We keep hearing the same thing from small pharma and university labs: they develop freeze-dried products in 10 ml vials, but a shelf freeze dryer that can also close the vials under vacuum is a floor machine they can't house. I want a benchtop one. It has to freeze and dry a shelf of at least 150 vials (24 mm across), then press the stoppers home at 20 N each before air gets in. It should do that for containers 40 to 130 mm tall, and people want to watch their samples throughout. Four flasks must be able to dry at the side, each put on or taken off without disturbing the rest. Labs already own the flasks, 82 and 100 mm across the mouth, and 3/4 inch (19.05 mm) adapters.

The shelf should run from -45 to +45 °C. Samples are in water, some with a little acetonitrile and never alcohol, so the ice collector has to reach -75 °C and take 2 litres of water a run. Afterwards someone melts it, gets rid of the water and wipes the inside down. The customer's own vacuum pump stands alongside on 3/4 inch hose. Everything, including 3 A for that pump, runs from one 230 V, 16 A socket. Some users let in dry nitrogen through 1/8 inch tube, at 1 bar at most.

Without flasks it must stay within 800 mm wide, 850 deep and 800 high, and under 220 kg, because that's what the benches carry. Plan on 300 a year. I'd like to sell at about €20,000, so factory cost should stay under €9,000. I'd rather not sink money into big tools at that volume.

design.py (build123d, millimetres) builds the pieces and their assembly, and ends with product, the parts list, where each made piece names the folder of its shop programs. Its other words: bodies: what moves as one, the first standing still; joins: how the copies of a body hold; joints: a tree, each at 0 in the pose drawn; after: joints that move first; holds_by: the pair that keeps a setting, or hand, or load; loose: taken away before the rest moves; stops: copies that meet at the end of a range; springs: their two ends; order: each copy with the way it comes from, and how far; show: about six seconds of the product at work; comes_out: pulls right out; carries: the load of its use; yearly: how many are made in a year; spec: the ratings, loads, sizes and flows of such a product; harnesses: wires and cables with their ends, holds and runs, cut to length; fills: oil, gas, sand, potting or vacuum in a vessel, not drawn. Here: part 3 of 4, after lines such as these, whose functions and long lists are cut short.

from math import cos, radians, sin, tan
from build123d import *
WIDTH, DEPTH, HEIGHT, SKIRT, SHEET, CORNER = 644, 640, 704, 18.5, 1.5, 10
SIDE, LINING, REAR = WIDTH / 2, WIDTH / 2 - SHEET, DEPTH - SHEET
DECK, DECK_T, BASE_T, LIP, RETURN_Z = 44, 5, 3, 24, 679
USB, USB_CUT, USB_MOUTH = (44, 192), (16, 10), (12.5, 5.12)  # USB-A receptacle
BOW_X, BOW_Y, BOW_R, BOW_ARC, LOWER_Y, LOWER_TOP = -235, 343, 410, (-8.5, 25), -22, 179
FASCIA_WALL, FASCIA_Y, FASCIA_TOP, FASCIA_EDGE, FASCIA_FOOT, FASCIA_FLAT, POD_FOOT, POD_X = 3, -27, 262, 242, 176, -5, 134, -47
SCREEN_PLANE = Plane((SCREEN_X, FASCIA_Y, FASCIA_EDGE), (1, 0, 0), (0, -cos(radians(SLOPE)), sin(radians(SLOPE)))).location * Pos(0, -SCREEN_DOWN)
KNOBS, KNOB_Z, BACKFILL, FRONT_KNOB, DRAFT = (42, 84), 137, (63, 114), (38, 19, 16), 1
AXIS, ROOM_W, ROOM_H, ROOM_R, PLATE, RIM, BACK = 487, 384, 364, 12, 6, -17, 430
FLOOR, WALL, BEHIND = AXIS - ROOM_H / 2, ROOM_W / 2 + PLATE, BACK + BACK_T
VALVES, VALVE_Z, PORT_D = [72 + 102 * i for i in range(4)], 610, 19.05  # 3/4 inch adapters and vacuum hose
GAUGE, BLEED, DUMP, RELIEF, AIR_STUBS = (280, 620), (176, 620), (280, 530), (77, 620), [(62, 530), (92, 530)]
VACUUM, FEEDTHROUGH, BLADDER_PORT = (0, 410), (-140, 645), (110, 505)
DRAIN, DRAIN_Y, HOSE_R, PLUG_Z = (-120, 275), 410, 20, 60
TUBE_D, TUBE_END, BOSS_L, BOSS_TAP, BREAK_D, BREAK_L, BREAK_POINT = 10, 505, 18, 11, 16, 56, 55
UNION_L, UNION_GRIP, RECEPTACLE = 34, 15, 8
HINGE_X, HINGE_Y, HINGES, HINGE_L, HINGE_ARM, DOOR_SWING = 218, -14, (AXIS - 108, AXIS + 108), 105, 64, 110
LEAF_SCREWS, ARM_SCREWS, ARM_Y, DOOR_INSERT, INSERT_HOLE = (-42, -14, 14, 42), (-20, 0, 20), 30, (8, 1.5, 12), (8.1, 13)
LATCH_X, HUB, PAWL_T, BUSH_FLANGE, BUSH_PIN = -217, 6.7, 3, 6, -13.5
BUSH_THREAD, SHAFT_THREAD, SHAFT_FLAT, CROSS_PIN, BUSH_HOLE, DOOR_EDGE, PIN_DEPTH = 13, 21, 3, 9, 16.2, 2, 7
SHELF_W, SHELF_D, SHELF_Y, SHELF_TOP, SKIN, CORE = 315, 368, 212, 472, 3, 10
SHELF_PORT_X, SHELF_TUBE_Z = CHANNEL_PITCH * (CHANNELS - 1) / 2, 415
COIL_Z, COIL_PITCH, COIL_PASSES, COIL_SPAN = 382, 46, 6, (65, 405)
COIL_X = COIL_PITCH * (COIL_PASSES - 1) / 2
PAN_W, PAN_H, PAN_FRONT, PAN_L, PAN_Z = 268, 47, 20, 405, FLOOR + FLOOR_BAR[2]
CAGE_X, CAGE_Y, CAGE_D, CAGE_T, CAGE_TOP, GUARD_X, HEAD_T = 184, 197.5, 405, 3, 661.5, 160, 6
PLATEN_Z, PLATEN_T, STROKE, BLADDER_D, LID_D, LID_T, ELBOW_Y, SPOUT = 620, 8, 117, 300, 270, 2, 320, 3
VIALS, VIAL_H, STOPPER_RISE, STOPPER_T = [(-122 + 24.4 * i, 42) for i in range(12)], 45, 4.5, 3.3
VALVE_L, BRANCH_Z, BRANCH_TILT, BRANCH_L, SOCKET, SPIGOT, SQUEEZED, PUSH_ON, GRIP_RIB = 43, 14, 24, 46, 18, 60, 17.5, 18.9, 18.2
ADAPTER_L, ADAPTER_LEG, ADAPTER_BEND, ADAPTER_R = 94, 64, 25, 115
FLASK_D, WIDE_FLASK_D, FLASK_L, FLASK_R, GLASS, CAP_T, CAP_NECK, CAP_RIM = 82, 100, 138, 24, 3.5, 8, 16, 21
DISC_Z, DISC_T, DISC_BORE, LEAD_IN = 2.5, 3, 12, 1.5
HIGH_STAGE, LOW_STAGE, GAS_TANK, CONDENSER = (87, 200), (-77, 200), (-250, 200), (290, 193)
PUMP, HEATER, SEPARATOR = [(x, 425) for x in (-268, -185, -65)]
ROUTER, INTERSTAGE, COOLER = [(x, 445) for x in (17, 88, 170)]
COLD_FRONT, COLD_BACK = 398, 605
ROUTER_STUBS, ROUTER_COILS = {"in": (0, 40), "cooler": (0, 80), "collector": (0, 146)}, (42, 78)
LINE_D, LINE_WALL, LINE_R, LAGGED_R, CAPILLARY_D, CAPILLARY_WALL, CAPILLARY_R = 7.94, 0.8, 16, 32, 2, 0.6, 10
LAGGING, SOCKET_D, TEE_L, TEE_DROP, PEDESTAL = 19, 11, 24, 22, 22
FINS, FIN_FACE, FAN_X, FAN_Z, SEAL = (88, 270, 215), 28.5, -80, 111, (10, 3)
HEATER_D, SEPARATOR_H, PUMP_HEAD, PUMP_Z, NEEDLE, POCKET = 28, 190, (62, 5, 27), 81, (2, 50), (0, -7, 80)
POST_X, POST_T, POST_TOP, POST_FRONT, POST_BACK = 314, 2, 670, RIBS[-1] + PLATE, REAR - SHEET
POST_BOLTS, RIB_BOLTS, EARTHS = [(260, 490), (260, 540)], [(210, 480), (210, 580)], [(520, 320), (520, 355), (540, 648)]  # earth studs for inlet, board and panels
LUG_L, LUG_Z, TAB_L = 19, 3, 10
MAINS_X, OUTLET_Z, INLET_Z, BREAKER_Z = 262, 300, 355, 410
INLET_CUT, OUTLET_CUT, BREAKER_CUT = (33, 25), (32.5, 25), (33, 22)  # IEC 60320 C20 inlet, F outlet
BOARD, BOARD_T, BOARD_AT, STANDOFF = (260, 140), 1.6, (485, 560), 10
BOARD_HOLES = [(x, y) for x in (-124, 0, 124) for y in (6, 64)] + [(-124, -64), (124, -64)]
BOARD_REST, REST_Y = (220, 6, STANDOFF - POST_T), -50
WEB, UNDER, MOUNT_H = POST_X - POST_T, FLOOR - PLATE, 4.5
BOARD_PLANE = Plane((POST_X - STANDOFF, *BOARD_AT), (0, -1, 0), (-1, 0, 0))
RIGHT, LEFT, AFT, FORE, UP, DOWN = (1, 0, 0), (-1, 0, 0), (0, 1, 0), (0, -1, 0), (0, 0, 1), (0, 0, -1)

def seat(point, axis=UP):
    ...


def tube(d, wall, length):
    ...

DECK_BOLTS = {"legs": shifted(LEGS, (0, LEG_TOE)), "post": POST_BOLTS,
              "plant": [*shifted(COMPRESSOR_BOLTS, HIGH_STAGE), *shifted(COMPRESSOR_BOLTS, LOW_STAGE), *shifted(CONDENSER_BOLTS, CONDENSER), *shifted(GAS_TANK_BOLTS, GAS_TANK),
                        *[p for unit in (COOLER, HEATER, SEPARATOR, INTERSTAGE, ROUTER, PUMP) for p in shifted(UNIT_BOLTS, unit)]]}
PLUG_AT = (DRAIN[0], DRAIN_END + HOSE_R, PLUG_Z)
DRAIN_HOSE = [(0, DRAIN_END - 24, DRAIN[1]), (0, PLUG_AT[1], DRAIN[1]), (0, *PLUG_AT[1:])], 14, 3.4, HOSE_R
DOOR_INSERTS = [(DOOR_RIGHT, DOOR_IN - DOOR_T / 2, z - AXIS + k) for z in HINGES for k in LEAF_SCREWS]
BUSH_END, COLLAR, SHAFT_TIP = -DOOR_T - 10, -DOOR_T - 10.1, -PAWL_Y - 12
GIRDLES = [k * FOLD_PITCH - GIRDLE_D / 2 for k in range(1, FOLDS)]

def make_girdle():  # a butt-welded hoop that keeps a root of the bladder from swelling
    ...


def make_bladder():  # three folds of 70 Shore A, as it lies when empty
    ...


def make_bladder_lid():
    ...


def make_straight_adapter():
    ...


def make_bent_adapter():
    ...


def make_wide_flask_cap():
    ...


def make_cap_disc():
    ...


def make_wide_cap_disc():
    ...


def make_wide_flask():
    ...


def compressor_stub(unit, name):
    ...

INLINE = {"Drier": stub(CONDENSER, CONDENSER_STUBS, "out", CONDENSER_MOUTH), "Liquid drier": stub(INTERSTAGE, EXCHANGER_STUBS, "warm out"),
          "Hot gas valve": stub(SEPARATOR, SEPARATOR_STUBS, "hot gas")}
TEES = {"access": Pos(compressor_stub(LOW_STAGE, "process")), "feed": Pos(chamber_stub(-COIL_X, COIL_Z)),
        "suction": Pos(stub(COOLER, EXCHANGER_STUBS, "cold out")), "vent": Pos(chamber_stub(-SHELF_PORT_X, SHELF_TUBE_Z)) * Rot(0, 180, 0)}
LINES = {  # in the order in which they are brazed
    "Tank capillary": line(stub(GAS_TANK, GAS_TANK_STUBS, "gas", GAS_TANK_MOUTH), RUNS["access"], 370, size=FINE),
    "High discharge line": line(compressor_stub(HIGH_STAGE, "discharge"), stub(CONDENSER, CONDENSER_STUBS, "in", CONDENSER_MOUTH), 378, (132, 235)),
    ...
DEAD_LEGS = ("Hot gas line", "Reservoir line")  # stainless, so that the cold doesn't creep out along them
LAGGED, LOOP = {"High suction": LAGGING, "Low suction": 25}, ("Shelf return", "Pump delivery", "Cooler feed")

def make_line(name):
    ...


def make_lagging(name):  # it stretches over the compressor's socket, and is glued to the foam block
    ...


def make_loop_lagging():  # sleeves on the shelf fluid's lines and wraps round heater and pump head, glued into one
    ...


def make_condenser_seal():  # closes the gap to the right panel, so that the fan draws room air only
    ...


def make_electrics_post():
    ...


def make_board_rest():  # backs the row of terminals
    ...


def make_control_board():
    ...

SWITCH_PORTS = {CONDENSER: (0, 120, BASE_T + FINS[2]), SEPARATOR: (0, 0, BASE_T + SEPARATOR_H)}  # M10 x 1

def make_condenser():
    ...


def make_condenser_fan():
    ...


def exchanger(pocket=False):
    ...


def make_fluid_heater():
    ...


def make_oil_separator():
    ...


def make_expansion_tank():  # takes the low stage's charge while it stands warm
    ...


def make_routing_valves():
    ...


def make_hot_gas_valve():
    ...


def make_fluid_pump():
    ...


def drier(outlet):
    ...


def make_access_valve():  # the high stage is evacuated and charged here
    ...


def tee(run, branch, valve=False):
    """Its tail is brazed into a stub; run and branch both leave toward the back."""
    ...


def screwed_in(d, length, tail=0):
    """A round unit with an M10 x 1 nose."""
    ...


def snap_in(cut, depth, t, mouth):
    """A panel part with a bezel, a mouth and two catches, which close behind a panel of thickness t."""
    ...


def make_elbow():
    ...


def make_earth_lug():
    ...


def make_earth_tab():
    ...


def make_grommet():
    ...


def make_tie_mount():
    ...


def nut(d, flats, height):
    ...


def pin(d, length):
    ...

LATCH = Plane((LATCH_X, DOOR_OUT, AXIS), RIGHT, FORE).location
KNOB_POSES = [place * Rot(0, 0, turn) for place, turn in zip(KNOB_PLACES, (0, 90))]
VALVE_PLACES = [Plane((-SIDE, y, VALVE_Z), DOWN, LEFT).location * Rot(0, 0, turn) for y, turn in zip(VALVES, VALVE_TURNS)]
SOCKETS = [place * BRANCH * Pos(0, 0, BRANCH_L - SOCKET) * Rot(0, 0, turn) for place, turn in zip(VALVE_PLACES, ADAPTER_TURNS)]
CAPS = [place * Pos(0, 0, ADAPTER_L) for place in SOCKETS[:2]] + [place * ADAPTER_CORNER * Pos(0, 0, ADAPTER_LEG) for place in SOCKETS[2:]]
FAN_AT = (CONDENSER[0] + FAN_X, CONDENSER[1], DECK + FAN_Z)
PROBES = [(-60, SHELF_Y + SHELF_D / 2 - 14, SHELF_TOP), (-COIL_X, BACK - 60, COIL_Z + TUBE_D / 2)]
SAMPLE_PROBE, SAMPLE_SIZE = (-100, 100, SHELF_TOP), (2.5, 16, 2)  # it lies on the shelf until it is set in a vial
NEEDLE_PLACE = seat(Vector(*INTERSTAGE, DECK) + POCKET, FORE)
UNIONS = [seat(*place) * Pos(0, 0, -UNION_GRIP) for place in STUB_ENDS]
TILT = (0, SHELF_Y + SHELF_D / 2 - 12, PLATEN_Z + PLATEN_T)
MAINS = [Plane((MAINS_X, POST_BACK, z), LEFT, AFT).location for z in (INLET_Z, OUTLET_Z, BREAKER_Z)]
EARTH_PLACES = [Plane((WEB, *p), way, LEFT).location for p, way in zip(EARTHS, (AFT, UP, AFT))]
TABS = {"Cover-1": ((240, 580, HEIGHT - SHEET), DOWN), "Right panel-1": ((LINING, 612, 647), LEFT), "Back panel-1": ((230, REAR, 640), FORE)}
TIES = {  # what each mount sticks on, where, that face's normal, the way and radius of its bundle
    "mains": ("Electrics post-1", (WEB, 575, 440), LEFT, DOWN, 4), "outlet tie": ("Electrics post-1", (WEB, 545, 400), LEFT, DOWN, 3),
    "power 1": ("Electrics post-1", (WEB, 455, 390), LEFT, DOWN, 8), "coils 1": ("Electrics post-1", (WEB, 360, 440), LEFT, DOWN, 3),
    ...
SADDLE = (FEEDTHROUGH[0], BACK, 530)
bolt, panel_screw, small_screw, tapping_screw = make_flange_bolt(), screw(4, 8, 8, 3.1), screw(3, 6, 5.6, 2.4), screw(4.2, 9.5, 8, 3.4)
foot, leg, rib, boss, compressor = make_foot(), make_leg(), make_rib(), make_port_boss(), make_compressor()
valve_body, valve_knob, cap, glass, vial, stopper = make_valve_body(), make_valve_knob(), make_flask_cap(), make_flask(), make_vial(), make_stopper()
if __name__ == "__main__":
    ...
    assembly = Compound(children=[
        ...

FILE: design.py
        Pos(0, SHELF_Y, PLATEN_Z + PLATEN_T) * make_bladder(),  # Bladder-1
        Pos(0, SHELF_Y, CAGE_TOP - LID_T) * make_bladder_lid(),  # Bladder lid-1
        Pos(0, ELBOW_Y, CAGE_TOP) * make_elbow(),  # Bladder elbow-1
        *[Pos(0, SHELF_Y, PLATEN_Z + PLATEN_T + z) * make_girdle() for z in GIRDLES],  # Girdle ring
        *[Pos(*p, SHELF_TOP) * vial for p in VIALS],  # Vial
        *[Pos(*p, SHELF_TOP + VIAL_H + STOPPER_RISE) * stopper for p in VIALS],  # Stopper
        *[place * valve_body for place in VALVE_PLACES],  # Valve body
        *[place * valve_knob for place in VALVE_PLACES],  # Valve knob
        *[place * make_straight_adapter() for place in SOCKETS[:2]],  # Straight adapter
        *[place * make_bent_adapter() for place in SOCKETS[2:]],  # Bent adapter
        CAPS[0] * make_wide_flask_cap(),  # Wide flask cap-1
        CAPS[0] * Pos(0, 0, DISC_Z) * make_wide_cap_disc(),  # Wide cap disc-1
        CAPS[0] * Pos(0, 0, CAP_T) * make_wide_flask(),  # Wide flask-1
        *[place * cap for place in CAPS[1:]],  # Flask cap
        *[place * Pos(0, 0, DISC_Z) * make_cap_disc() for place in CAPS[1:]],  # Cap disc
        *[place * Pos(0, 0, CAP_T) * glass for place in CAPS[1:]],  # Flask
        *[Pos(*p, DECK) * compressor for p in (HIGH_STAGE, LOW_STAGE)],  # Compressor
        Pos(*CONDENSER, DECK) * make_condenser(),  # Condenser-1
        seat(FAN_AT, RIGHT) * make_condenser_fan(),  # Condenser fan-1
        Plane((CONDENSER[0] + FIN_FACE, CONDENSER[1], DECK + BASE_T + FINS[2] / 2), AFT, RIGHT).location * make_condenser_seal(),  # Condenser seal-1
        Pos(*GAS_TANK, DECK) * make_expansion_tank(),  # Expansion tank-1
        *[Pos(*unit, DECK) * Pos(port) * screwed_in(24, 28) for unit, port in SWITCH_PORTS.items()],  # Pressure switch
        Pos(*INTERSTAGE, DECK) * exchanger(pocket=True),  # Interstage exchanger-1
        Pos(*COOLER, DECK) * exchanger(),  # Shelf cooler-1
        Pos(*HEATER, DECK) * make_fluid_heater(),  # Fluid heater-1
        Pos(*SEPARATOR, DECK) * make_oil_separator(),  # Oil separator-1
        Pos(*ROUTER, DECK) * make_routing_valves(),  # Routing valves-1
        Pos(*PUMP, DECK) * make_fluid_pump(),  # Fluid pump-1
        *[Pos(*p, DECK + BASE_T) * bolt for p in DECK_BOLTS["plant"]],  # Plant bolt
        seat(INLINE["Drier"], AFT) * drier(CAPILLARY_D),  # Drier-1
        seat(INLINE["Liquid drier"], AFT) * drier(LINE_D),  # Liquid drier-1
        Pos(INLINE["Hot gas valve"]) * make_hot_gas_valve(),  # Hot gas valve-1
        seat(compressor_stub(HIGH_STAGE, "process"), AFT) * make_access_valve(),  # Access valve-1
        TEES["access"] * tee(CAPILLARY_D, CAPILLARY_D, valve=True),  # Access tee-1
        TEES["feed"] * tee(LINE_D, CAPILLARY_D),  # Feed tee-1
        *[TEES[name] * tee(LINE_D, LINE_D) for name in ("suction", "vent")],  # Line tee
        Location() * make_line("Tank capillary"),  # Tank capillary-1
        Location() * make_line("High discharge line"),  # High discharge line-1
        Location() * make_line("Oil return capillary"),  # Oil return capillary-1
        Location() * make_line("Low discharge line"),  # Low discharge line-1
        Location() * make_line("Cooler capillary"),  # Cooler capillary-1
        Location() * make_line("Pump delivery line"),  # Pump delivery line-1
        Location() * make_line("Separator line"),  # Separator line-1
        Location() * make_line("High suction line"),  # High suction line-1
        Location() * make_line("Shelf feed line"),  # Shelf feed line-1
        Location() * make_line("Collector return line"),  # Collector return line-1
        Location() * make_line("Cooler feed line"),  # Cooler feed line-1
        Location() * make_line("Low suction line"),  # Low suction line-1
        Location() * make_line("High capillary"),  # High capillary-1
        Location() * make_line("Collector capillary"),  # Collector capillary-1
        Location() * make_line("Liquid line"),  # Liquid line-1
        Location() * make_line("Shelf return line"),  # Shelf return line-1
        Location() * make_line("Hot gas line"),  # Hot gas line-1
        Location() * make_line("Reservoir line"),  # Reservoir line-1
        Location() * make_lagging("High suction"),  # High suction lagging-1
        Location() * make_lagging("Low suction"),  # Low suction lagging-1
        Location() * make_loop_lagging(),  # Loop lagging-1
        Location() * make_electrics_post(),  # Electrics post-1
        *[place * bolt for place in (*[Pos(*p, DECK + POST_T) for p in POST_BOLTS], *[seat((x, POST_FRONT + POST_T, z), AFT) for x, z in RIB_BOLTS])],  # Post bolt
        *[BOARD_PLANE.location * Pos(*p, -STANDOFF) * tube(4.2, 0.6, STANDOFF) for p in BOARD_HOLES],  # Standoff
        BOARD_PLANE.location * Pos(0, REST_Y, -BOARD_REST[2]) * make_board_rest(),  # Board rest-1
        BOARD_PLANE.location * make_control_board(),  # Control board-1
        *[BOARD_PLANE.location * Pos(*p, BOARD_T) * small_screw for p in BOARD_HOLES],  # Board screw
        *[place * Pos(0, 0, -POST_T) * pin(4, 10) for place in EARTH_PLACES],  # Earth stud
        *[place * tube(8, 1.85, 0.5) for place in EARTH_PLACES],  # Earth washer
        *[place * Pos(0, 0, 0.5) * make_earth_lug() for place in EARTH_PLACES],  # Earth lug
        *[place * Pos(0, 0, 1.5) * nut(4, 7, 3.2) for place in EARTH_PLACES],  # Earth nut
        *[seat(*place) * make_earth_tab() for place in TABS.values()],  # Earth tab
        seat((DRAIN[0], REAR, DRAIN[1]), AFT) * make_grommet(),  # Hose grommet-1
        MAINS[0] * snap_in(INLET_CUT, 22, POST_T, (29, 21)),  # Mains inlet-1
        MAINS[1] * snap_in(OUTLET_CUT, 22, POST_T, (22, 14)),  # Pump outlet-1
        MAINS[2] * snap_in(BREAKER_CUT, 30, POST_T, (1, 16)),  # Breaker-1
        *[Plane(at, way, normal).location * make_tie_mount() for host, at, normal, way, r in TIES.values()],  # Tie mount
        Plane(SADDLE, DOWN, FORE).location * make_tie_mount(),  # Lead saddle-1
    ])


def copies(name, count, first=1):
    return [f"{name}-{k}" for k in range(first, first + count)]


def put(names, way=None, travel=None, **more):
    step = {"put": [names] if isinstance(names, str) else names, **more}
    return {**step, "from": list(way), "travel": travel} if way else step


def joined(names, to, how):
    return [[name, to, how] for name in names]


def made(name, material, finish, **more):
    return {name: {"folder": name.lower().replace(" ", "_"), "material": material, "finish": finish, **more}}


def bought(name, what, material=None, finish=None, grams=None, **more):
    return {name: {"bought": what, **({"material": material, "finish": finish, "grams": grams} if material else {}), **more}}


def thread(male, d, pitch, start, end, at=(0, 0)):
    return {"male": male, "d": d, "pitch": pitch, "from": [*at, start], "to": [*at, end]}


def switch_port(unit):
    x, y, z = SWITCH_PORTS[unit]
    return [thread(False, 10, 1, z, z - 10, (x, y))]


def along(place, way=UP):
    return list((place * Pos(*way)).position - place.position)


STEEL, STAINLESS, ZINC, WHITE = "steel DC01", "stainless steel 304", "galvanised steel DX51D", "#e9eaec paint"
NOSE = [thread(True, 10, 1, 0, -8)]
HINGE, CONDENSER_UNIT = "edge-mount door hinge 105 mm with 110 degree stop and 2.5 mm float", "four-row finned condenser 270 x 215 x 88, 1100 W, with thermally protected fan motor 230 V 60 W"
FRONT_VALVES = {"Stoppering valve": "3-way panel ball valve, 6 mm push-in, half turn with stops", "Release valve": "2-way panel ball valve, 6 mm push-in, quarter turn with stops"}
PIECES = {}
for entry in [
    *[made(name, STEEL, WHITE) for name in ("Cover", "Right panel", "Back panel", "Front panel", "Seam strip")],
    made("Base", "mild steel S235", "zinc steel", threads=[thread(False, 5, 0.8, DECK, DECK - DECK_T, p) for group in DECK_BOLTS.values() for p in group]),
    *[made(name, ZINC, "zinc steel") for name in ("Leg", "Electrics post")],
    *[made(name, STAINLESS, "stainless") for name in (
        "Lower panel", "Sill", "Lower shell", "Upper shell", "Back plate", "Front frame", "Rib", "Rear rib", "Hinge bracket", "Valve stub", "Air stub", "Vacuum pipe",
        "Drain stub", "Reservoir bracket", "Reservoir shell", "Reservoir end", "Pawl", "Shelf bottom", "Shelf core", "Shelf top", "Shelf tube", "Shelf stand",
        "Collector coil", "Drain pan", "Pan end", "Frame side", "Spring guard", "Frame handle", "Frame beam", "Guide rod", "Stop sleeve", "Straight adapter", "Bent adapter",
        "Bladder stub", "Thermal break", "Shelf post", "Coil rest", "Girdle ring", "Floor bar")],
    made("Platen spring", "stainless spring steel 301", "stainless"),
    made("Port boss", STAINLESS, "stainless", threads=[thread(False, 10, 1, BOSS_L, BOSS_L - BOSS_TAP)]),
    made("Latch shaft", STAINLESS, "stainless", threads=[thread(True, 8, 1.25, SHAFT_TIP, SHAFT_TIP + SHAFT_THREAD)]),
    made("Latch bush", "aluminium 6061-T6", "black anodised aluminium", threads=[thread(True, 16, 1.5, BUSH_END, BUSH_END + BUSH_THREAD)]),
    *[made(name, "aluminium 6061-T6", "aluminium") for name in ("Platen", "Frame head", "Cap disc", "Wide cap disc")],
    *[made(name, STAINLESS, "stainless") if name in DEAD_LEGS else made(name, "copper", "copper") for name in LINES],
    made("Fascia", "cast polyurethane", "#7d7b8c plastic"), made("Control overlay", "PC", "#2b6fc4 plastic"),
    made("Front knob", "ABS", "black plastic"), made("Latch handle", "PA6-GF30", "black plastic"),
    made("Door", "acrylic", "clear"), made("Door guard", "PC", "clear"), made("Door gasket", "silicone", "black rubber"), made("Insulation", "foam", "yellow foam"), made("Condenser seal", "foam", "black foam"),
    made("Shelf bar", "UHMW-PE", "white plastic"), made("Drain plug", "acetal (POM)", "white plastic"), made("Valve knob", "PP", "white plastic"),
    made("Drain hose", "silicone", "white rubber", tube=DRAIN_HOSE[1]),
    *[made(name, "rubber CR", "black rubber") for name in ("Bladder", "Bladder lid", "Valve body", "Flask cap", "Wide flask cap")],
    *[made(name, "borosilicate glass 3.3", "clear") for name in ("Flask", "Wide flask")],
    made("Control board", "FR4", "green plastic"), made("Board rest", "GPO-3 laminate", "dark red plastic"),
    *[bought(name, "hex flange bolt M5 x 8, class 8.8, zinc plated, DIN 6921, with thread lock", "steel, class 8.8", "zinc steel", 4, threads=[thread(True, 5, 0.8, -1.6, -8)])
      for name in ("Leg bolt", "Chamber bolt", "Plant bolt", "Post bolt")],
    bought("Panel nut", "serrated flange nut M5, class 8, zinc plated, DIN 6923", "steel, class 8", "zinc steel", 2.1, threads=[thread(False, 5, 0.8, 0, 5)]),
    bought("Foot nut", "hexagon weld nut M10, DIN 929", "mild steel S235", "zinc steel", 10, threads=[thread(False, 10, 1.5, 0, 8)]),
    bought("Door insert", "knurled bond-in insert M5, 8 x 12", "brass C360", "brass", 3, threads=[thread(False, 5, 0.8, 0, DOOR_INSERT[2])]),
    bought("Seat washer", "washer 8.4 x 15 x 1.6, ISO 7092, A2", STAINLESS, "stainless", 1.5),
    *[bought(name, "ISO7045 M4x8 stainless", finish="stainless") for name in ("Skirt screw", "Back screw")],
    *[bought(name, "ISO7045 M3x6 stainless with thread lock", finish="stainless") for name in ("Guard screw", "Beam screw")],
    *[bought(name, "TAPPING 4.2x9.5") for name in ("Flange screw", "Corner screw", "Sill screw", "Seam screw")],
    bought("Fascia screw", "TAPPING 4.2x13"), bought("Door screw", "ISO7045 M5x12", finish="blackened steel"), bought("Hinge screw", "ISO7045 M5x20 with thread lock"),
    bought("Head screw", "ISO10642 M4x16 stainless with thread lock", finish="stainless"), bought("Board screw", "ISO7045 M3x6"), bought("Standoff", "STANDOFF M3x10"),
    bought("Earth stud", "STUD M4x10"), bought("Earth nut", "ISO4032 M4"), bought("Bush nut", "ISO4035 M16x1.5"),
    bought("Shelf nut", "ISO4032 M5 stainless with thread lock", finish="stainless"), bought("Pawl nut", "ISO4035 M8"),
    bought("Valve nut", "ISO4035 M10x0.75 stainless", finish="blackened steel"), bought("Backfill nut", "ISO4035 M10x0.75"),
    bought("Bush pin", "spring pin 4 x 12, ISO 8752", "stainless spring steel 301", "stainless", 1), bought("Handle pin", "spring pin 3 x 30, ISO 8752", "spring steel", "blackened steel", 1),
    bought("Wave washer", "wave spring washer 10.5 x 18, 1.4 high when free, 40 N/mm", "stainless spring steel 301", "stainless", 0.5),
    bought("Earth washer", "toothed lock washer M4, DIN 6798 A", "spring steel", "zinc steel", 0.2), bought("Lead saddle", "weld-on cable tie saddle 19 x 19", STAINLESS, "stainless", 5),
    bought("Earth lug", "crimp ring terminal M4", "copper", "tin", 1.5), bought("Earth tab", "weld tab 6.3 x 0.8", STEEL, "nickel", 1.2),
    bought("Hose grommet", "grommet, 15 bore, for a 22 hole in 1.5 sheet", "rubber", "black rubber", 2),
    bought("Guard tape", "double-sided acrylic foam tape, 12 wide, 1.1 thick", "foam", "black foam", 4),
    bought("Tie mount", "self-adhesive cable tie mount 19 x 19", "PA6", "white plastic", 1),
    bought("Panel stud", "weld stud M5 x 16", "mild steel S235", "copper plated steel", 2.2, threads=[thread(True, 5, 0.8, 2, 16)]),
    bought("Shelf stud", "weld stud M5 x 30, A2", STAINLESS, "stainless", 4, threads=[thread(True, 5, 0.8, 2, 30)]),
    bought("Foot", "levelling foot M10 x 40 with hexagon, base 40, 150 kg", "mild steel S235", "black plastic", 50, threads=[thread(True, 10, 1.5, 16, 56)]),
    bought("Hinge leaf", HINGE, "zinc", "black paint", 95), bought("Hinge arm", HINGE, "zinc", "black paint", 260),
    *[bought(name, what, "brass C360", "nickel", 120, threads=[thread(True, 10, 0.75, 0, 6.5)]) | bought(f"{name} stem", what, STAINLESS, "stainless", 8) for name, what in FRONT_VALVES.items()],
    bought("Knob clip", "split compression ring for knobs, 8.8 bore when free, 4 wide", "spring steel", "blackened steel", 0.4, flexible=True),
    bought("Backfill port", "bulkhead push-in union, 1/8 inch to 6 mm, with 1.5 mm orifice", "brass C360", "brass", 14, threads=[thread(True, 10, 0.75, 0, -12)]),
    bought("Touch screen", "5 inch capacitive touch display module with USB host, 24 V 3 W", "glass", "#c9d6e2 plastic", 130),
    bought("USB socket", "USB-A panel socket, snap-in", "PA6", "black plastic", 12),
    bought("Vacuum gauge", "Pirani vacuum gauge, M10 x 1 with seal, 24 V 1 W, 0 to 10 V", STAINLESS, "grey paint", 110, threads=NOSE),
    bought("Bleed valve", "2/2 vacuum solenoid valve, normally open, 0.5 mm orifice, M10 x 1 with seal, 24 V 4 W", STAINLESS, "black plastic", 150, threads=NOSE),
    bought("Dump valve", "3/2 vacuum solenoid valve, M10 x 1 with seal, 24 V 4 W", STAINLESS, "black plastic", 150, threads=NOSE),
    bought("Relief valve", "vacuum-tight relief valve, opens at 0.03 bar, passes 50 l/min at 0.05 bar, M10 x 1 with seal", STAINLESS, "stainless", 40, threads=NOSE),
    bought("Feedthrough", "8-pole vacuum feedthrough, M10 x 1 with seal, male M8 receptacle inside", STAINLESS, "stainless", 30, threads=NOSE),
    bought("Filler cap", "screw plug M10 x 1 with seal and relief valve", STAINLESS, "stainless", 15, threads=NOSE),
    bought("Temperature probe", "Pt1000 surface probe, -100 to 100 C", STAINLESS, "stainless", 3),
    bought("Sample probe", "Pt1000 miniature probe for vials, -100 to 100 C", STAINLESS, "stainless", 0.5),
    bought("Interstage probe", "Pt1000 needle probe 2 x 50, -100 to 100 C", STAINLESS, "stainless", 1),
    bought("Hose union", "straight push-in union 6 mm, for vacuum", STAINLESS, "stainless", 14),
    bought("Air restrictor", "push-in inlet filter with 0.6 mm orifice, 6 mm stem", "brass C360", "brass", 8),
    bought("Tilt sensor", "tilt switch, 4 degrees, sealed", "PBT-GF30", "black plastic", 6),
    bought("Bladder elbow", "flanged barbed elbow for hose of 4 mm bore", STAINLESS, "stainless", 6),
    bought("Vial", "serum vial 10 ml, crimp 20 neck", "borosilicate glass 3.3", "clear", 10, prop=True),
    bought("Stopper", "slotted freeze-drying stopper 20 mm", "rubber", "grey rubber", 2, prop=True),
    bought("Compressor", "hermetic compressor 1/3 hp, 230 V 420 W, with start relay and overload", "mild steel S235", "black paint", 11000),
    bought("Condenser", CONDENSER_UNIT, "copper", "black paint", 6500, threads=switch_port(CONDENSER)), bought("Condenser fan", CONDENSER_UNIT, "aluminium", "aluminium", 120),
    bought("Interstage exchanger", "brazed plate heat exchanger 76 x 190, 16 plates, capillary inlet, probe pocket, insulating foot", STAINLESS, "stainless", 1300),
    bought("Shelf cooler", "brazed plate heat exchanger 76 x 190, 16 plates, capillary inlet, insulating foot", STAINLESS, "stainless", 1300),
    bought("Fluid heater", "circulation heater 230 V 1000 W with thermostat, thermal cut-out and insulating foot", STAINLESS, "stainless", 900),
    bought("Oil separator", "coalescing oil separator with float return, hot gas tap and relief valve", "mild steel S235", "black paint", 1200, threads=switch_port(SEPARATOR)),
    bought("Expansion tank", "refrigerant expansion tank 2 l, 33 bar", "mild steel S235", "black paint", 1900),
    bought("Pressure switch", "high-pressure cut-out, opens at 20 bar, resets at 15, M10 x 1 with seal", "brass CW617N", "black plastic", 45, threads=NOSE),
    bought("Routing valves", "liquid-line solenoid valve block, to -45 C, two coils 24 V 4 W, insulating foot", "brass CW617N", "brass", 800),
    bought("Hot gas valve", "hot gas solenoid valve, 5/16 inch solder ends, 24 V 4 W", "brass CW617N", "brass", 180),
    bought("Fluid pump", "magnet-drive circulating pump 230 V 60 W, -80 to 100 C, thermally protected", STAINLESS, "grey paint", 1900),
    bought("Access valve", "capped Schrader access valve, 5/16 inch solder tail", "brass CW617N", "brass", 25),
    bought("Access tee", "capped Schrader access tee, 5/16 inch, with two capillary sockets", "brass CW617N", "brass", 80),
    bought("Feed tee", "solder branch 5/16 inch, with capillary socket", "brass CW617N", "brass", 55), bought("Line tee", "solder branch 5/16 inch", "brass CW617N", "brass", 50),
    *[bought(f"{name} lagging", f"slit closed-cell pipe insulation, 8 bore, {wall} wall", "foam", "black foam", 40) for name, wall in LAGGED.items()],
    bought("Loop lagging", f"closed-cell insulation {LAGGING} mm, slit tube and sheet", "foam", "black foam", 150),
    bought("Drier", "spun copper filter drier 19 x 65, capillary outlet", "copper", "copper", 35), bought("Liquid drier", "spun copper filter drier 19 x 65", "copper", "copper", 35),
    bought("Mains inlet", "IEC C20 inlet 16 A, snap-in", "PA6 V0", "black plastic", 18), bought("Pump outlet", "IEC outlet F 10 A, snap-in", "PA6 V0", "black plastic", 14),
    bought("Breaker", "two-pole rocker switch with circuit breaker, 230 V 15 A, snap-in", "PA6 V0", "black plastic", 35),
]:
    PIECES.update(entry)

FLASKS = [["Straight adapter-1", "Wide flask cap-1", "Wide cap disc-1", "Wide flask-1"], ["Straight adapter-2", "Flask cap-1", "Cap disc-1", "Flask-1"],
          ["Bent adapter-1", "Flask cap-2", "Cap disc-2", "Flask-2"], ["Bent adapter-2", "Flask cap-3", "Cap disc-3", "Flask-3"]]
BRAZED_TO = {
    "High discharge line": ("Compressor-1", "Condenser-1"), "High capillary": ("Drier-1", "Interstage exchanger-1"), "High suction line": ("Interstage exchanger-1", "Compressor-1"),
    "Low discharge line": ("Compressor-2", "Oil separator-1"), "Separator line": ("Oil separator-1", "Interstage exchanger-1"), "Liquid line": ("Liquid drier-1", "Routing valves-1"),
    "Cooler capillary": ("Routing valves-1", "Shelf cooler-1"), "Collector capillary": ("Routing valves-1", "Feed tee-1"), "Hot gas line": ("Hot gas valve-1", "Feed tee-1"),
    "Collector return line": ("Collector coil-1", "Line tee-1"), "Low suction line": ("Line tee-1", "Compressor-2"),
    "Oil return capillary": ("Oil separator-1", "Access tee-1"), "Tank capillary": ("Expansion tank-1", "Access tee-1"),
    "Pump delivery line": ("Fluid pump-1", "Fluid heater-1"), "Cooler feed line": ("Fluid heater-1", "Shelf cooler-1"), "Shelf feed line": ("Shelf cooler-1", "Shelf tube-2"),
    "Shelf return line": ("Line tee-2", "Fluid pump-1"), "Reservoir line": ("Line tee-2", "Reservoir end-1")}
FITTINGS = {"Drier-1": "Condenser-1", "Liquid drier-1": "Interstage exchanger-1", "Hot gas valve-1": "Oil separator-1",
            "Feed tee-1": "Collector coil-1", "Line tee-1": "Shelf cooler-1", "Line tee-2": "Shelf tube-1"}
WRAPS = {**{f"{name} lagging-1": f"{name} line-1" for name in LAGGED}, "Loop lagging-1": "Fluid heater-1"}
OPEN, CARRIED = {"latch": 90, "door": DOOR_SWING}, 560  # what is taken out is carried clear of the door's swing
MOUNTS = dict(zip(TIES, copies("Tie mount", len(TIES))))
VIAL_NUMBERS, TOUCH = range(1, len(VIALS) + 1), PLATEN_Z - SHELF_TOP - VIAL_H - STOPPER_RISE - STOPPER_T


def ties(*names):
    return {name: {"tie": MOUNTS[name], "at": list(Vector(at) + Vector(normal) * (MOUNT_H + r)), "along": way} for name, (host, at, normal, way, r) in TIES.items() if name in names}


def stuck_on(*hosts):
    return [put(MOUNTS[name], normal, 130) for name, (host, at, normal, way, r) in TIES.items() if host in hosts]


def end(on, by, at, out, row=None, **more):
    return {"on": on, "by": by, "at": list(at), "out": list(out), **({"row": list(row)} if row else {}), **more}


def plugs(*refs, **more):
    return {ref: {"board": "Control board-1", "ref": ref, **more} for ref in refs}


def harness(name, ends, holds, runs, **more):
    return {"name": name, "after": "Pawl nut-2", "ends": ends, "holds": holds, "runs": runs, **more}


def flex(terminal, load, live, amps):
    return {"kind": "3x0.75 cable", "d": 5.7, "from": terminal, "to": load,
            "cores": [[net, k, k, colour, amps * (k != "3")] for net, k, colour in zip((live, "N", "PE"), "123", ("brown", "blue", "green-yellow"))]}


def wires(start, finish, nets, size, amps, first=1):
    colours = ("red", "black", "white", "yellow")
    return [[net, f"{start}.{first + k}", f"{finish}.{k + 1}", f"{size} {colours[k % 2 if len(nets) > 4 else k]}", amps] for k, net in enumerate(nets)]


def hose(start, finish):
    return {"kind": "PU hose 6x4", "d": 6, "from": start, "to": finish}


def union(k):
    return end(f"Hose union-{k}", "fitting", (UNIONS[k - 1] * Pos(0, 0, UNION_L)).position, along(UNIONS[k - 1]))


def switch_lead(k, unit, way):
    return end(f"Pressure switch-{k}", "lead", Vector(*unit, DECK + 26) + SWITCH_PORTS[unit] + Vector(way) * 12, way, RIGHT, pitch=2)


def front_port(k, x, z):
    return end(f"{list(FRONT_VALVES)[k - 1]}-1", "fitting", (KNOBS[k - 1] + x, LOWER_Y + SHEET + 36, KNOB_Z + z), AFT)


def screen_plug(by, x):
    return end("Touch screen-1", by, (SCREEN_PLANE * Pos(x, 0, -FASCIA_WALL - 9)).position, along(SCREEN_PLANE, DOWN), RIGHT)


def earth(k):
    place = EARTH_PLACES[k - 1]
    return end(f"Earth stud-{k}", "ring M4", (place * Pos(LUG_L, 0, LUG_Z)).position, along(place, RIGHT), drawn=f"Earth lug-{k}")


INLET_TABS, BREAKER_TABS = POST_BACK - 22, POST_BACK - 30
TILT_PLUG = (-105, BACK - 10, 545)
SENSOR_NETS = [net for name in ("T_SHELF", "T_COLLECTOR", "T_SAMPLE", "TILT") for net in (name, "GND")]
HARNESSES = [
    harness("Inlet links", {"inlet": end("Mains inlet-1", "spade 6.3", (MAINS_X, INLET_TABS, INLET_Z + 5), FORE, RIGHT, pitch=13),
                            "line": end("Breaker-1", "spade 6.3", (MAINS_X, BREAKER_TABS, BREAKER_Z - 6), FORE, RIGHT, pitch=13)}, {},
            [["inlet", 70, "line"]], wires=[["L_IN", "inlet.1", "line.1", "AWG14 brown", 12], ["N_IN", "inlet.2", "line.2", "AWG14 blue", 12]]),
    harness("Earth link", {"inlet": end("Mains inlet-1", "spade 6.3", (MAINS_X, INLET_TABS, INLET_Z - 7), FORE), "stud": earth(1)}, {},
            [["inlet", 95, "stud"]], wires=[["PE", "inlet.1", "stud.1", "AWG14 green-yellow"]]),
    harness("Feed", {**plugs("J1"), "load": end("Breaker-1", "spade 6.3", (MAINS_X, BREAKER_TABS, BREAKER_Z + 6), FORE, RIGHT, pitch=13),
                     "stud": earth(2)}, ties("mains"),
            [["J1", 56, "mains", 100, [285, 572, 395], "load"], ["mains", 105, [290, 555, 405], "stud"]],
            wires=[["L", "J1.1", "load.1", "AWG14 brown", 12], ["N", "J1.2", "load.2", "AWG14 blue", 12], ["PE", "J1.3", "stud.1", "AWG14 green-yellow"]]),
    harness("Panel earths", {"stud": earth(3), **{f"tab {k}": end(f"Earth tab-{k}", "spade 6.3", Vector(at) + Vector(way) * TAB_L, way) for k, (at, way) in enumerate(TABS.values(), 1)}}, {},
            [["stud", 150, [262, 585, 640], "tab 1"], ["stud", 140, [268, 600, 645], "tab 2"], ["stud", 170, [250, 575, 620], "tab 3"]],
            wires=[["PE", "stud.1", f"tab {k}.1", "AWG16 green-yellow"] for k in (1, 2, 3)]),
    harness("Outlet", {**plugs("J2"), "outlet": end("Pump outlet-1", "spade 4.8", (MAINS_X, INLET_TABS, OUTLET_Z), FORE, RIGHT, pitch=9)}, ties("outlet tie"),
            [["J2", 82, "outlet tie", 160, [275, 548, 320], "outlet"]], cables=[flex("J2", "outlet", "L_VACUUM", 3)]),
    harness("Power", {**plugs("J3", "J4", "J5", "J6", "J7"),
                      "pump": end("Fluid pump-1", "lead", (PUMP[0], PUMP[1] - 12, DECK + PUMP_Z + 43), UP), "heater": end("Fluid heater-1", "lead", (HEATER[0] - HEATER_D / 2, HEATER[1], 273), LEFT),
                      "low": end("Compressor-2", "lead", (LOW_STAGE[0] + 12, 308, DECK + 88), UP), "high": end("Compressor-1", "lead", (HIGH_STAGE[0] + 12, 308, DECK + 88), UP),
                      "fan": end("Condenser-1", "lead", (CONDENSER[0] + FAN_X - 32, CONDENSER[1] + 42, DECK + FAN_Z), AFT)}, ties(*[f"power {k}" for k in range(1, 6)]),
            [*[[f"J{k}", length, "power 1"] for k, length in enumerate((120, 105, 95, 105, 120), 3)],
             {"via": ["power 1", 240, [270, 400, 300], "power 2", 130, "power 3", 120, "power 4", 78, "power 5"], "cover": "ties"},
             ["power 5", 150, [-235, 400, 278], "heater"], ["power 5", 220, [-250, 380, 260], "pump"], ["power 2", 220, [112, 360, 255], "high"],
             ["power 2", 235, [150, 355, 255], [170, 310, 180], "fan"], ["power 3", 245, [-40, 360, 255], "low"]],
            cables=[flex("J3", "pump", "L_PUMP", 0.3), flex("J4", "heater", "L_HEATER", 4.4), flex("J5", "low", "L_LOW", 2.2), flex("J6", "high", "L_HIGH", 2.2), flex("J7", "fan", "L_FAN", 0.3)]),
    harness("Coils", {**plugs("J11", "J14"), "coils": end("Routing valves-1", "lead", (ROUTER[0] - 16, COLD_FRONT - 13, DECK + ROUTER_COILS[1]), LEFT, AFT, pitch=2),
                      "defrost": end("Hot gas valve-1", "lead", Vector(INLINE["Hot gas valve"]) + (0, 41, 39), UP, RIGHT, pitch=2),
                      "high": switch_lead(1, CONDENSER, AFT), "low": switch_lead(2, SEPARATOR, FORE),
                      "probe": end("Interstage probe-1", "lead", (NEEDLE_PLACE * Pos(0, 0, NEEDLE[1])).position, FORE, RIGHT, pitch=1)}, ties("coils 1", "coils 2", "coils 3"),
            [["J11", 140, [270, 370, 520], "coils 1"], ["J14", 155, [265, 385, 520], "coils 1"], ["coils 1", 180, "high"],
             {"via": ["coils 1", 255, [255, 372, 330], [215, 370, 296], "coils 2", 155, "coils 3"], "cover": "sleeve"},
             ["coils 2", 220, [88, 355, 200], "probe"], {"via": ["coils 3", 205, [-16, 370, 200], "coils"], "cover": "sleeve"},
             ["coils 3", 110, [-50, 375, 265], "low"], ["coils 3", 205, [-36, 400, 268], [-40, 470, 270], "defrost"]],
            wires=[*wires("J11", "coils", ["+24V", "VALVE_COOLER", "+24V", "VALVE_COLLECTOR"], "AWG22", 0.2), *wires("J11", "defrost", ["+24V", "VALVE_DEFROST"], "AWG22", 0.2, 5),
                   *wires("J14", "high", ["+24V", "HIGH_OK"], "AWG24", 0.05), *wires("J14", "low", ["HIGH_OK", "LOW_OK"], "AWG24", 0.05, 3),
                   *wires("J14", "probe", ["T_INTERSTAGE", "GND"], "AWG26", 0.01, 6)]),
    harness("Control", {**plugs("J8", "J9", "J12"), "screen": screen_plug("JST XH 4", 20), "gauge": end("Vacuum gauge-1", "lead", (265, GAUGE[0], GAUGE[1] + 16.5), UP),
                        "bleed": end("Bleed valve-1", "lead", (260, BLEED[0], BLEED[1] + 14), UP), "dump": end("Dump valve-1", "lead", (273, *DUMP), RIGHT)},
            ties("control 1", "control 2", "control 3", "control 4", "control 5"),
            [["J8", 70, "control 1"], ["J9", 90, "control 1"], ["J12", 80, "control 1"], ["control 1", 115, [280, 300, 665], "gauge"], ["control 1", 175, [303, 300, 590], "dump"],
             {"via": ["control 1", 215, [290, 220, 660], "bleed"], "cover": "sleeve"},
             {"via": ["control 1", 280, [295, 250, 630], [240, 200, 585], "control 2", 335, [250, 140, 450], [295, 40, 360], "control 3", 305, [285, 35, 235], [215, 45, 210], [150, 25, 200],
                      "control 4", 180, "control 5", 160, [-170, 20, 185], "screen"], "cover": "sleeve"}],
            wires=[*wires("J8", "screen", ["+24V", "GND", "TX", "RX"], "AWG24", 0.15), *wires("J9", "gauge", ["+24V", "GND", "GAUGE"], "AWG24", 0.05),
                   *wires("J12", "bleed", ["+24V", "VALVE_BLEED"], "AWG24", 0.2), *wires("J12", "dump", ["+24V", "VALVE_DUMP"], "AWG24", 0.2, 4)]),
    harness("USB", {"screen": screen_plug("JST PH 4", -35), "socket": end("USB socket-1", "JST PH 4", (20 - SIDE, *USB), RIGHT, UP)}, {},
            [{"via": ["screen", 150, [-250, 30, 185], "socket"], "cover": "twisted"}], wires=wires("screen", "socket", ["VBUS", "GND", "D-", "D+"], "AWG26", 0.5)),

    harness("Sensors", {**plugs("J10"), "outside": end("Feedthrough-1", "M12 8", (FEEDTHROUGH[0], BEHIND + BOSS_L + 17, FEEDTHROUGH[1]), AFT, exit=RIGHT)}, ties("sensors 1", "sensors 2"),
            [["J10", 185, "sensors 1", 135, "sensors 2", 150, "outside"]],
            cables=[{"kind": "8x0.14 screened cable", "d": 5.5, "from": "J10", "to": "outside",
                     "cores": [[net, str(k), str(k), colour, 0.01] for k, (net, colour) in enumerate(zip(SENSOR_NETS, "white brown green yellow grey pink blue red".split()), 1)]}]),
    harness("Probes", {"inside": end("Feedthrough-1", "M8 8", (FEEDTHROUGH[0], BACK - RECEPTACLE, FEEDTHROUGH[1]), FORE, exit=DOWN),
                       **{f"probe {k}": end(f"Temperature probe-{k}", "lead", (x, y + 10, z + 2), AFT, RIGHT, pitch=1.5) for k, (x, y, z) in enumerate(PROBES, 1)},
                       "sample": end("Sample probe-1", "lead", Vector(SAMPLE_PROBE) + (0, SAMPLE_SIZE[1] / 2, 1.2), AFT, RIGHT, pitch=1),
                       "tilt": end("Back plate-1", "JST SM 2", TILT_PLUG, DOWN, RIGHT, mates="Tilt lead.plug")},
            {"fork": {"tie": "Lead saddle-1", "at": [SADDLE[0], BACK - MOUNT_H - 1.5, SADDLE[2]], "along": DOWN}},
            [["inside", 120, "fork"], ["fork", 125, [-80, 415, 490], "probe 1"], ["fork", 170, [-135, 415, 440], [-120, 408, 420], "probe 2"], ["fork", 85, [-122, 420, 500], "tilt"],
             ["fork", 540, [-140, 395, 480], [-120, 330, 474], [20, 280, 474], [20, 200, 474], [-100, 160, 474], "sample"]],
            wires=[[net, f"inside.{k + 1}", f"{('probe 1', 'probe 2', 'sample', 'tilt')[k // 2]}.{k % 2 + 1}", f"AWG28 PTFE {('red', 'white')[k % 2]}", 0.01] for k, net in enumerate(SENSOR_NETS)],
            after="Sample probe-1"),
    # the tilt lead and the bladder's hose are unplugged by hand over the shelf, so that the stoppering unit comes out
    harness("Tilt lead", {"plug": end("Back plate-1", "JST SM 2", TILT_PLUG, UP, RIGHT, mates="Probes.tilt"),
                          "sensor": end("Tilt sensor-1", "lead", (TILT[0], TILT[1] + 6, TILT[2] + 5), AFT, RIGHT, pitch=1.5)}, {},
            [["plug", 230, [-70, 415, 590], [-20, 415, 560], "sensor"]], wires=wires("plug", "sensor", ["TILT", "GND"], "AWG26 PTFE", 0.01)),
    harness("Air hoses", {"raise": front_port(1, 8, -6), "stoppering": front_port(1, 0, 8), "release": front_port(2, 0, 8),
                          "stub 1": union(1), "stub 2": union(2),
                          "dump": end("Dump valve-1", "fitting", (WALL + BOSS_L + 16, DUMP[0], DUMP[1] - 24), DOWN)}, ties("hoses 1", "hoses 2"),
            [["raise", 165, [60, 62, 105], "hoses 1"], ["stoppering", 195, [45, 72, 110], "hoses 1"], ["release", 150, [84, 55, 115], "hoses 1"],
             {"via": ["hoses 1", 370, [215, 46, 80], [268, 45, 170], "hoses 2"], "cover": "ties"},
             ["hoses 2", 235, [292, 45, 480], "stub 1"], ["hoses 2", 250, [298, 75, 470], "stub 2"], ["hoses 2", 385, [262, 80, 430], [240, 240, 445], "dump"]],
            cables=[hose("raise", "stub 1"), hose("release", "stub 2"), hose("stoppering", "dump")]),
    harness("Backfill hose", {"port": end("Backfill port-1", "fitting", (BACKFILL[0], LOWER_Y + 22, BACKFILL[1]), AFT), "valve": front_port(2, 8, -6)}, {},
            [["port", 190, [70, 45, 95], [115, 45, 105], "valve"]], cables=[hose("port", "valve")]),
    harness("Bladder feed", {"dump": end("Dump valve-1", "fitting", (WALL + BOSS_L + 16, DUMP[0], DUMP[1] + 24), UP), "stub": union(3)}, ties("bladder"),
            [["dump", 280, [238, 315, 610], [232, 345, 665], [170, 355, 690], "bladder", 305, [118, 480, 665], [112, 530, 560], "stub"]], cables=[hose("dump", "stub")]),
    harness("Bladder hose", {"elbow": end("Bladder elbow-1", "fitting", (0, ELBOW_Y + 20, CAGE_TOP + SPOUT), AFT), "stub": union(4)}, {},
            [["elbow", 245, [5, 400, 662], [50, 416, 655], [105, 414, 610], "stub"]], cables=[hose("elbow", "stub")])]


def act(name, joint, start, finish, grip, at, by, curve, source="worked"):
    return {"act": name, "joint": joint, "from": start, "to": finish, "grip": grip, "at": list(at), "hold": "Base-1", "by": by, "curve": curve, "source": source}


def front_knob_act(name, k, joint, turn):
    return act(name, joint, 0, turn, f"Front knob-{k}", (KNOB_POSES[k - 1] * Pos(0, 0, 17)).position, ["seats of the bought ball valve"], [[0, 0], [3, 220], [10, 160], [turn - 2, 160], [turn, 400]], "usual values")


GRIP, LATCH_PAIRS = (LATCH * Pos(0, 0, HUB + 18)).position, [["Wave washer-1", "Latch handle-1"], ["Pawl-1", "Front frame-1"], "squeeze of the door gasket"]
FLASK_GRIP = (SOCKETS[0] * Pos(0, 0, ADAPTER_L / 2)).position
SPEC = {
    "size": [None, 749, HEIGHT], "grams": 191000, "volts": 230, "watts": 2000, "hot": {"Fluid heater-1": 60}, "range_c": [-85, 50], "meets": ["water"],
    "wetted": ["Flask-1", "Flask cap-1", "Bent adapter-1", "Vial-1", "Upper shell-1", "Shelf top-1", "Collector coil-1", "Drain pan-1"],
    "mates": [["Vial-1", "crimp 20 neck"]],
    "loads": [{"in": "Upper shell-1", "bar": -1}, {"in": "Collector coil-1", "bar": 20}],
    "flows": [
        {"of": "water vapour", "bar": -1, "in": list((CAPS[3] * Pos(0, 0, 4)).position), "out": [-ROOM_W / 2 - 5, VALVES[3], VALVE_Z], "open": {"valve 4": 0}, "shut": {"valve 4": 180}, "bore": 9},
        {"of": "heat transfer fluid", "bar": 1, "in": [SHELF_PORT_X, TUBE_END - 20, SHELF_TUBE_Z], "out": [-SHELF_PORT_X, TUBE_END - 20, SHELF_TUBE_Z], "bore": 6},
        {"of": "refrigerant", "bar": 20, "in": [-COIL_X, TUBE_END - 20, COIL_Z], "out": [COIL_X, TUBE_END - 20, COIL_Z], "bore": 6}],
    "acts": [
        act("unlatch the door", "latch", 0, 90, "Latch handle-1", GRIP, LATCH_PAIRS, [[0, 0], [3, 320], [20, 250], [35, 110], [88, 110], [90, 400]]),
        act("door", "door", 0, DOOR_SWING, "Latch handle-1", GRIP, ["friction of the bought hinges", "adhesion of the gasket"], [[0, 0], [1, 12], [4, 3], [DOOR_SWING - 2, 3], [DOOR_SWING, 15]], "usual values"),
        act("set a vial on the shelf", "vial 6", CARRIED, 0, "Vial-6", (*VIALS[5], SHELF_TOP + 20), ["its weight"], [[CARRIED, 0.05], [0, 0.05]]),
        act("latch the door", "latch", 90, 0, "Latch handle-1", GRIP, LATCH_PAIRS, [[90, 0], [87, 110], [35, 110], [20, 400], [2, 320], [0, 600]]),
        act("push a flask on", "flask 1", SOCKET + 4, 0, "Straight adapter-1", FLASK_GRIP, [["Valve body-1", "Straight adapter-1"]], [[SOCKET + 4, 3], [SOCKET, 3], [SOCKET - 3, 15], [1, 55], [0, 65]]),
        act("turn a flask valve", "valve 4", 0, 180, "Valve knob-4", (VALVE_PLACES[3] * Pos(0, 0, VALVE_L + 7)).position, [["Valve body-4", "Valve knob-4"], "grease"], [[0, 0], [4, 1000], [12, 800], [180, 800]], "usual values"),
        front_knob_act("turn the stoppering knob", 1, "stoppering knob", 180), front_knob_act("turn the vacuum release", 2, "release knob", 90),
        act("drawer", "pan", 0, PAN_L, "Pan end-1", (0, PAN_FRONT + SHEET, PAN_Z + PAN_H - 4), [["Drain pan-1", "Floor bar-2"]], [[0, 0], [2, 7], [10, 5], [PAN_L, 4]]),
        act("pull the drain plug", "plug", 0, 20, "Drain plug-1", (*PLUG_AT[:2], PLUG_Z - 6), [["Drain hose-1", "Drain plug-1"]], [[0, 0], [1, 18], [11, 4], [14, 0], [20, 0]])]}

product = {
    "name": "Benchtop cascade shelf freeze dryer",
    "yearly": 300,
    "pieces": PIECES,
    "bodies": {
        "cabinet": ["Base-1"],
        "door": ["Door-1", *copies("Guard tape", 2), "Door guard-1", "Door gasket-1", *copies("Hinge leaf", 2), *copies("Door insert", len(DOOR_INSERTS)), *copies("Door screw", len(DOOR_INSERTS)),
                 "Latch bush-1", "Bush pin-1", "Bush nut-1", "Wave washer-1"],
        "latch": ["Latch shaft-1", "Latch handle-1", "Handle pin-1", "Pawl-1", *copies("Pawl nut", 2)],
        "platen": ["Platen-1", "Tilt sensor-1", *copies("Stop sleeve", 4), *copies("Seat washer", 4)],
        "pan": ["Drain pan-1", *copies("Pan end", 2)],
        "plug": ["Drain plug-1"],
        "fan": ["Condenser fan-1"],
        "stoppering knob": ["Stoppering valve stem-1", "Front knob-1", "Knob clip-1"],
        "release knob": ["Release valve stem-1", "Front knob-2", "Knob clip-2"],
        **{f"valve {k}": [f"Valve knob-{k}"] for k in range(1, 5)},
        **{f"flask {k}": names for k, names in enumerate(FLASKS, 1)},
        **{f"vial {k}": [f"Vial-{k}"] for k in VIAL_NUMBERS},
        **{f"stopper {k}": [f"Stopper-{k}"] for k in VIAL_NUMBERS}},
    "joins": [
        # the chamber, shelf stand, frame and pan are TIG welded, the sill is stitch welded, the studs are stud welded and the earth tabs spot welded
        ["Upper shell-1", "Lower shell-1", "weld"],
        *[[name, half, "weld"] for name in ("Back plate-1", "Front frame-1", "Rear rib-1", *copies("Rib", 2)) for half in ("Upper shell-1", "Lower shell-1")],
        *joined(copies("Hinge bracket", 2), "Front frame-1", "weld"),
        *joined(copies("Valve stub", 4) + copies("Air stub", 2) + copies("Port boss", 3) + ["Port boss-6"], "Upper shell-1", "weld"),
        *joined(["Bladder stub-1", "Port boss-4", "Vacuum pipe-1", *copies("Thermal break", 4), "Reservoir bracket-1", "Lead saddle-1", "Shelf stand-1"], "Back plate-1", "weld"),
        *[[name, f"Thermal break-{k}", "weld"] for k, name in enumerate(["Collector coil-1"] * 2 + copies("Shelf tube", 2), 1)],
        *joined([*copies("Shelf post", 4), "Coil rest-1", "Floor bar-1"], "Shelf stand-1", "weld"), *joined(copies("Floor bar", 2, 2), "Floor bar-1", "weld"),
        *joined(["Reservoir bracket-1", "Reservoir end-1"], "Reservoir shell-1", "weld"), ["Port boss-5", "Reservoir end-1", "weld"],
        *joined(["Shelf bottom-1", "Shelf top-1"], "Shelf core-1", "braze"),
        *joined(copies("Shelf tube", 2) + copies("Shelf stud", 4), "Shelf bottom-1", "weld"),
        *joined(["Shelf stand-1", "Floor bar-1", "Drain stub-1"], "Lower shell-1", "weld"),  # watertight, so that what misses the pan leaves by the drain
        *joined(copies("Pan end", 2), "Drain pan-1", "weld"), *joined(copies("Spring guard", 2), "Frame handle-1", "weld"),
        *[[f"Guide rod-{k}", f"Frame side-{2 if k < 3 else 1}", "weld"] for k in range(1, 5)],  # from below, and dressed flush
        *joined(copies("Frame side", 2), "Lower shell-1", "rests"),  # the frame stands on both feet, and slides out for service; it has no joint
        ["Sill-1", "Lower panel-1", "weld"], *joined(copies("Panel stud", 6), "Front panel-1", "weld"),
        ["Seam strip-1", "Cover-1", "weld"], *joined(copies("Foot nut", 4), "Base-1", "weld"),
        *[[f"{name}-1", end, "solder"] for name, ends in BRAZED_TO.items() for end in ends],
        *[[*pair, "solder"] for pair in FITTINGS.items()], ["Access valve-1", "Compressor-1", "solder"], ["Access tee-1", "Compressor-2", "solder"],
        *[[*pair, "glue"] for pair in WRAPS.items()], ["Condenser seal-1", "Condenser-1", "glue"], *joined(copies("Door insert", len(DOOR_INSERTS)), "Door-1", "glue"),
        *[[f"Hose union-{k}", name, "press"] for k, name in enumerate(copies("Air stub", 2) + ["Bladder stub-1"] * 2, 1)], ["Air restrictor-1", "Stoppering valve-1", "press"],
        *joined(["Bladder-1", "Bladder elbow-1", "Frame head-1"], "Bladder lid-1", "glue"),
        *joined(copies("Girdle ring", 2), "Bladder-1", "snap"), *joined(copies("Stop sleeve", 4), "Platen-1", "rests"), ["Drain hose-1", "Drain stub-1", "press"],
        *joined(["Touch screen-1", "Control overlay-1"], "Fascia-1", "glue"), ["Insulation-1", "Back plate-1", "glue"], ["Door gasket-1", "Door-1", "press"],
        *[join for tape in copies("Guard tape", 2) for join in joined(["Door-1", "Door guard-1"], tape, "glue")],
        ["Temperature probe-1", "Shelf top-1", "glue"], ["Temperature probe-2", "Collector coil-1", "glue"], ["Sample probe-1", "Shelf top-1", "rests"],
        ["Interstage probe-1", "Interstage exchanger-1", "glue"],
        ["Tilt sensor-1", "Platen-1", "glue"], ["Board rest-1", "Electrics post-1", "glue"], ["Bush pin-1", "Latch bush-1", "press"], *joined(["Latch handle-1", "Latch shaft-1"], "Handle pin-1", "press"),
        *[join for k, name in enumerate(FRONT_VALVES, 1) for join in ([f"Front knob-{k}", f"{name} stem-1", "press"], [f"Knob clip-{k}", f"Front knob-{k}", "press"])],
        *[[f"Valve body-{k}", f"Valve stub-{k}", "press"] for k in range(1, 5)],
        *[[name, cap, how] for adapter, cap, disc, glass in FLASKS for name, how in ((adapter, "press"), (disc, "overmould"), (glass, "press"))],
        *joined([*copies("Standoff", len(BOARD_HOLES)), *copies("Earth stud", 3)], "Electrics post-1", "press"),
        *[[f"Earth tab-{k}", panel, "weld"] for k, panel in enumerate(TABS, 1)], ["Hose grommet-1", "Back panel-1", "press"],
        *joined(["Mains inlet-1", "Pump outlet-1", "Breaker-1"], "Electrics post-1", "snap"), ["USB socket-1", "Cover-1", "snap"],
        *[[MOUNTS[name], tie[0], "glue"] for name, tie in TIES.items()]],
    "joints": [
        {"name": "door", "type": "hinge", "on": "cabinet", "moves": "door", "at": [HINGE_X, HINGE_Y, AXIS], "axis": UP, "range": [0, DOOR_SWING], "after": {"latch": 90}},
        {"name": "latch", "type": "hinge", "on": "door", "moves": "latch", "at": list(LATCH.position), "axis": FORE, "range": [0, 90], "holds_by": ["Wave washer-1", "Latch handle-1"]},
        {"name": "platen", "type": "slide", "on": "cabinet", "moves": "platen", "at": [0, SHELF_Y, PLATEN_Z], "axis": DOWN, "range": [0, STROKE]},
        {"name": "pan", "type": "slide", "on": "cabinet", "moves": "pan", "at": [0, PAN_FRONT, PAN_Z], "axis": FORE, "range": [0, PAN_L + CARRIED], "loose": True, "after": OPEN},
        {"name": "plug", "type": "slide", "on": "cabinet", "moves": "plug", "at": PLUG_AT, "axis": DOWN, "range": [0, 20], "comes_out": True, "holds_by": ["Drain hose-1", "Drain plug-1"]},
        {"name": "fan", "type": "hinge", "on": "cabinet", "moves": "fan", "at": FAN_AT, "axis": RIGHT},
        *[{"name": name, "type": "hinge", "on": "cabinet", "moves": name, "at": [x, LOWER_Y, KNOB_Z], "axis": FORE, "range": [0, turn], "holds_by": [f"{valve}-1", f"{valve} stem-1"]}
          for name, x, valve, turn in zip(("stoppering knob", "release knob"), KNOBS, FRONT_VALVES, (180, 90))],
        *[{"name": f"valve {k}", "type": "hinge", "on": "cabinet", "moves": f"valve {k}", "at": [-SIDE, y, VALVE_Z], "axis": LEFT, "holds_by": [f"Valve body-{k}", f"Valve knob-{k}"]} for k, y in enumerate(VALVES, 1)],
        *[{"name": f"flask {k}", "type": "slide", "on": "cabinet", "moves": f"flask {k}", "at": list(place.position), "axis": along(place), "range": [0, SOCKET + 4], "loose": True,
           "holds_by": [f"Valve body-{k}", FLASKS[k - 1][0]]} for k, place in enumerate(SOCKETS, 1)],
        *[{"name": f"vial {k}", "type": "slide", "on": "cabinet", "moves": f"vial {k}", "at": [*p, SHELF_TOP], "axis": FORE, "range": [0, CARRIED], "loose": True, "after": OPEN} for k, p in enumerate(VIALS, 1)],
        *[{"name": f"stopper {k}", "type": "slide", "on": f"vial {k}", "moves": f"stopper {k}", "at": [*p, SHELF_TOP + VIAL_H], "axis": UP, "range": [-STOPPER_RISE, 6], "loose": True,
           "holds_by": [f"Stopper-{k}", f"Vial-{k}"]} for k, p in enumerate(VIALS, 1)]],
    "stops": [
        {"joint": "door", "at": DOOR_SWING, "between": ["Hinge leaf-1", "Hinge arm-1"]}, {"joint": "door", "at": 0, "between": ["Door gasket-1", "Upper shell-1"]},
        *[{"joint": "latch", "at": at, "between": ["Latch handle-1", "Latch bush-1"]} for at in (0, 90)],
        {"joint": "platen", "at": 0, "between": ["Stop sleeve-1", "Frame head-1"]}, {"joint": "platen", "at": STROKE, "between": ["Platen-1", "Spring guard-1"]}],
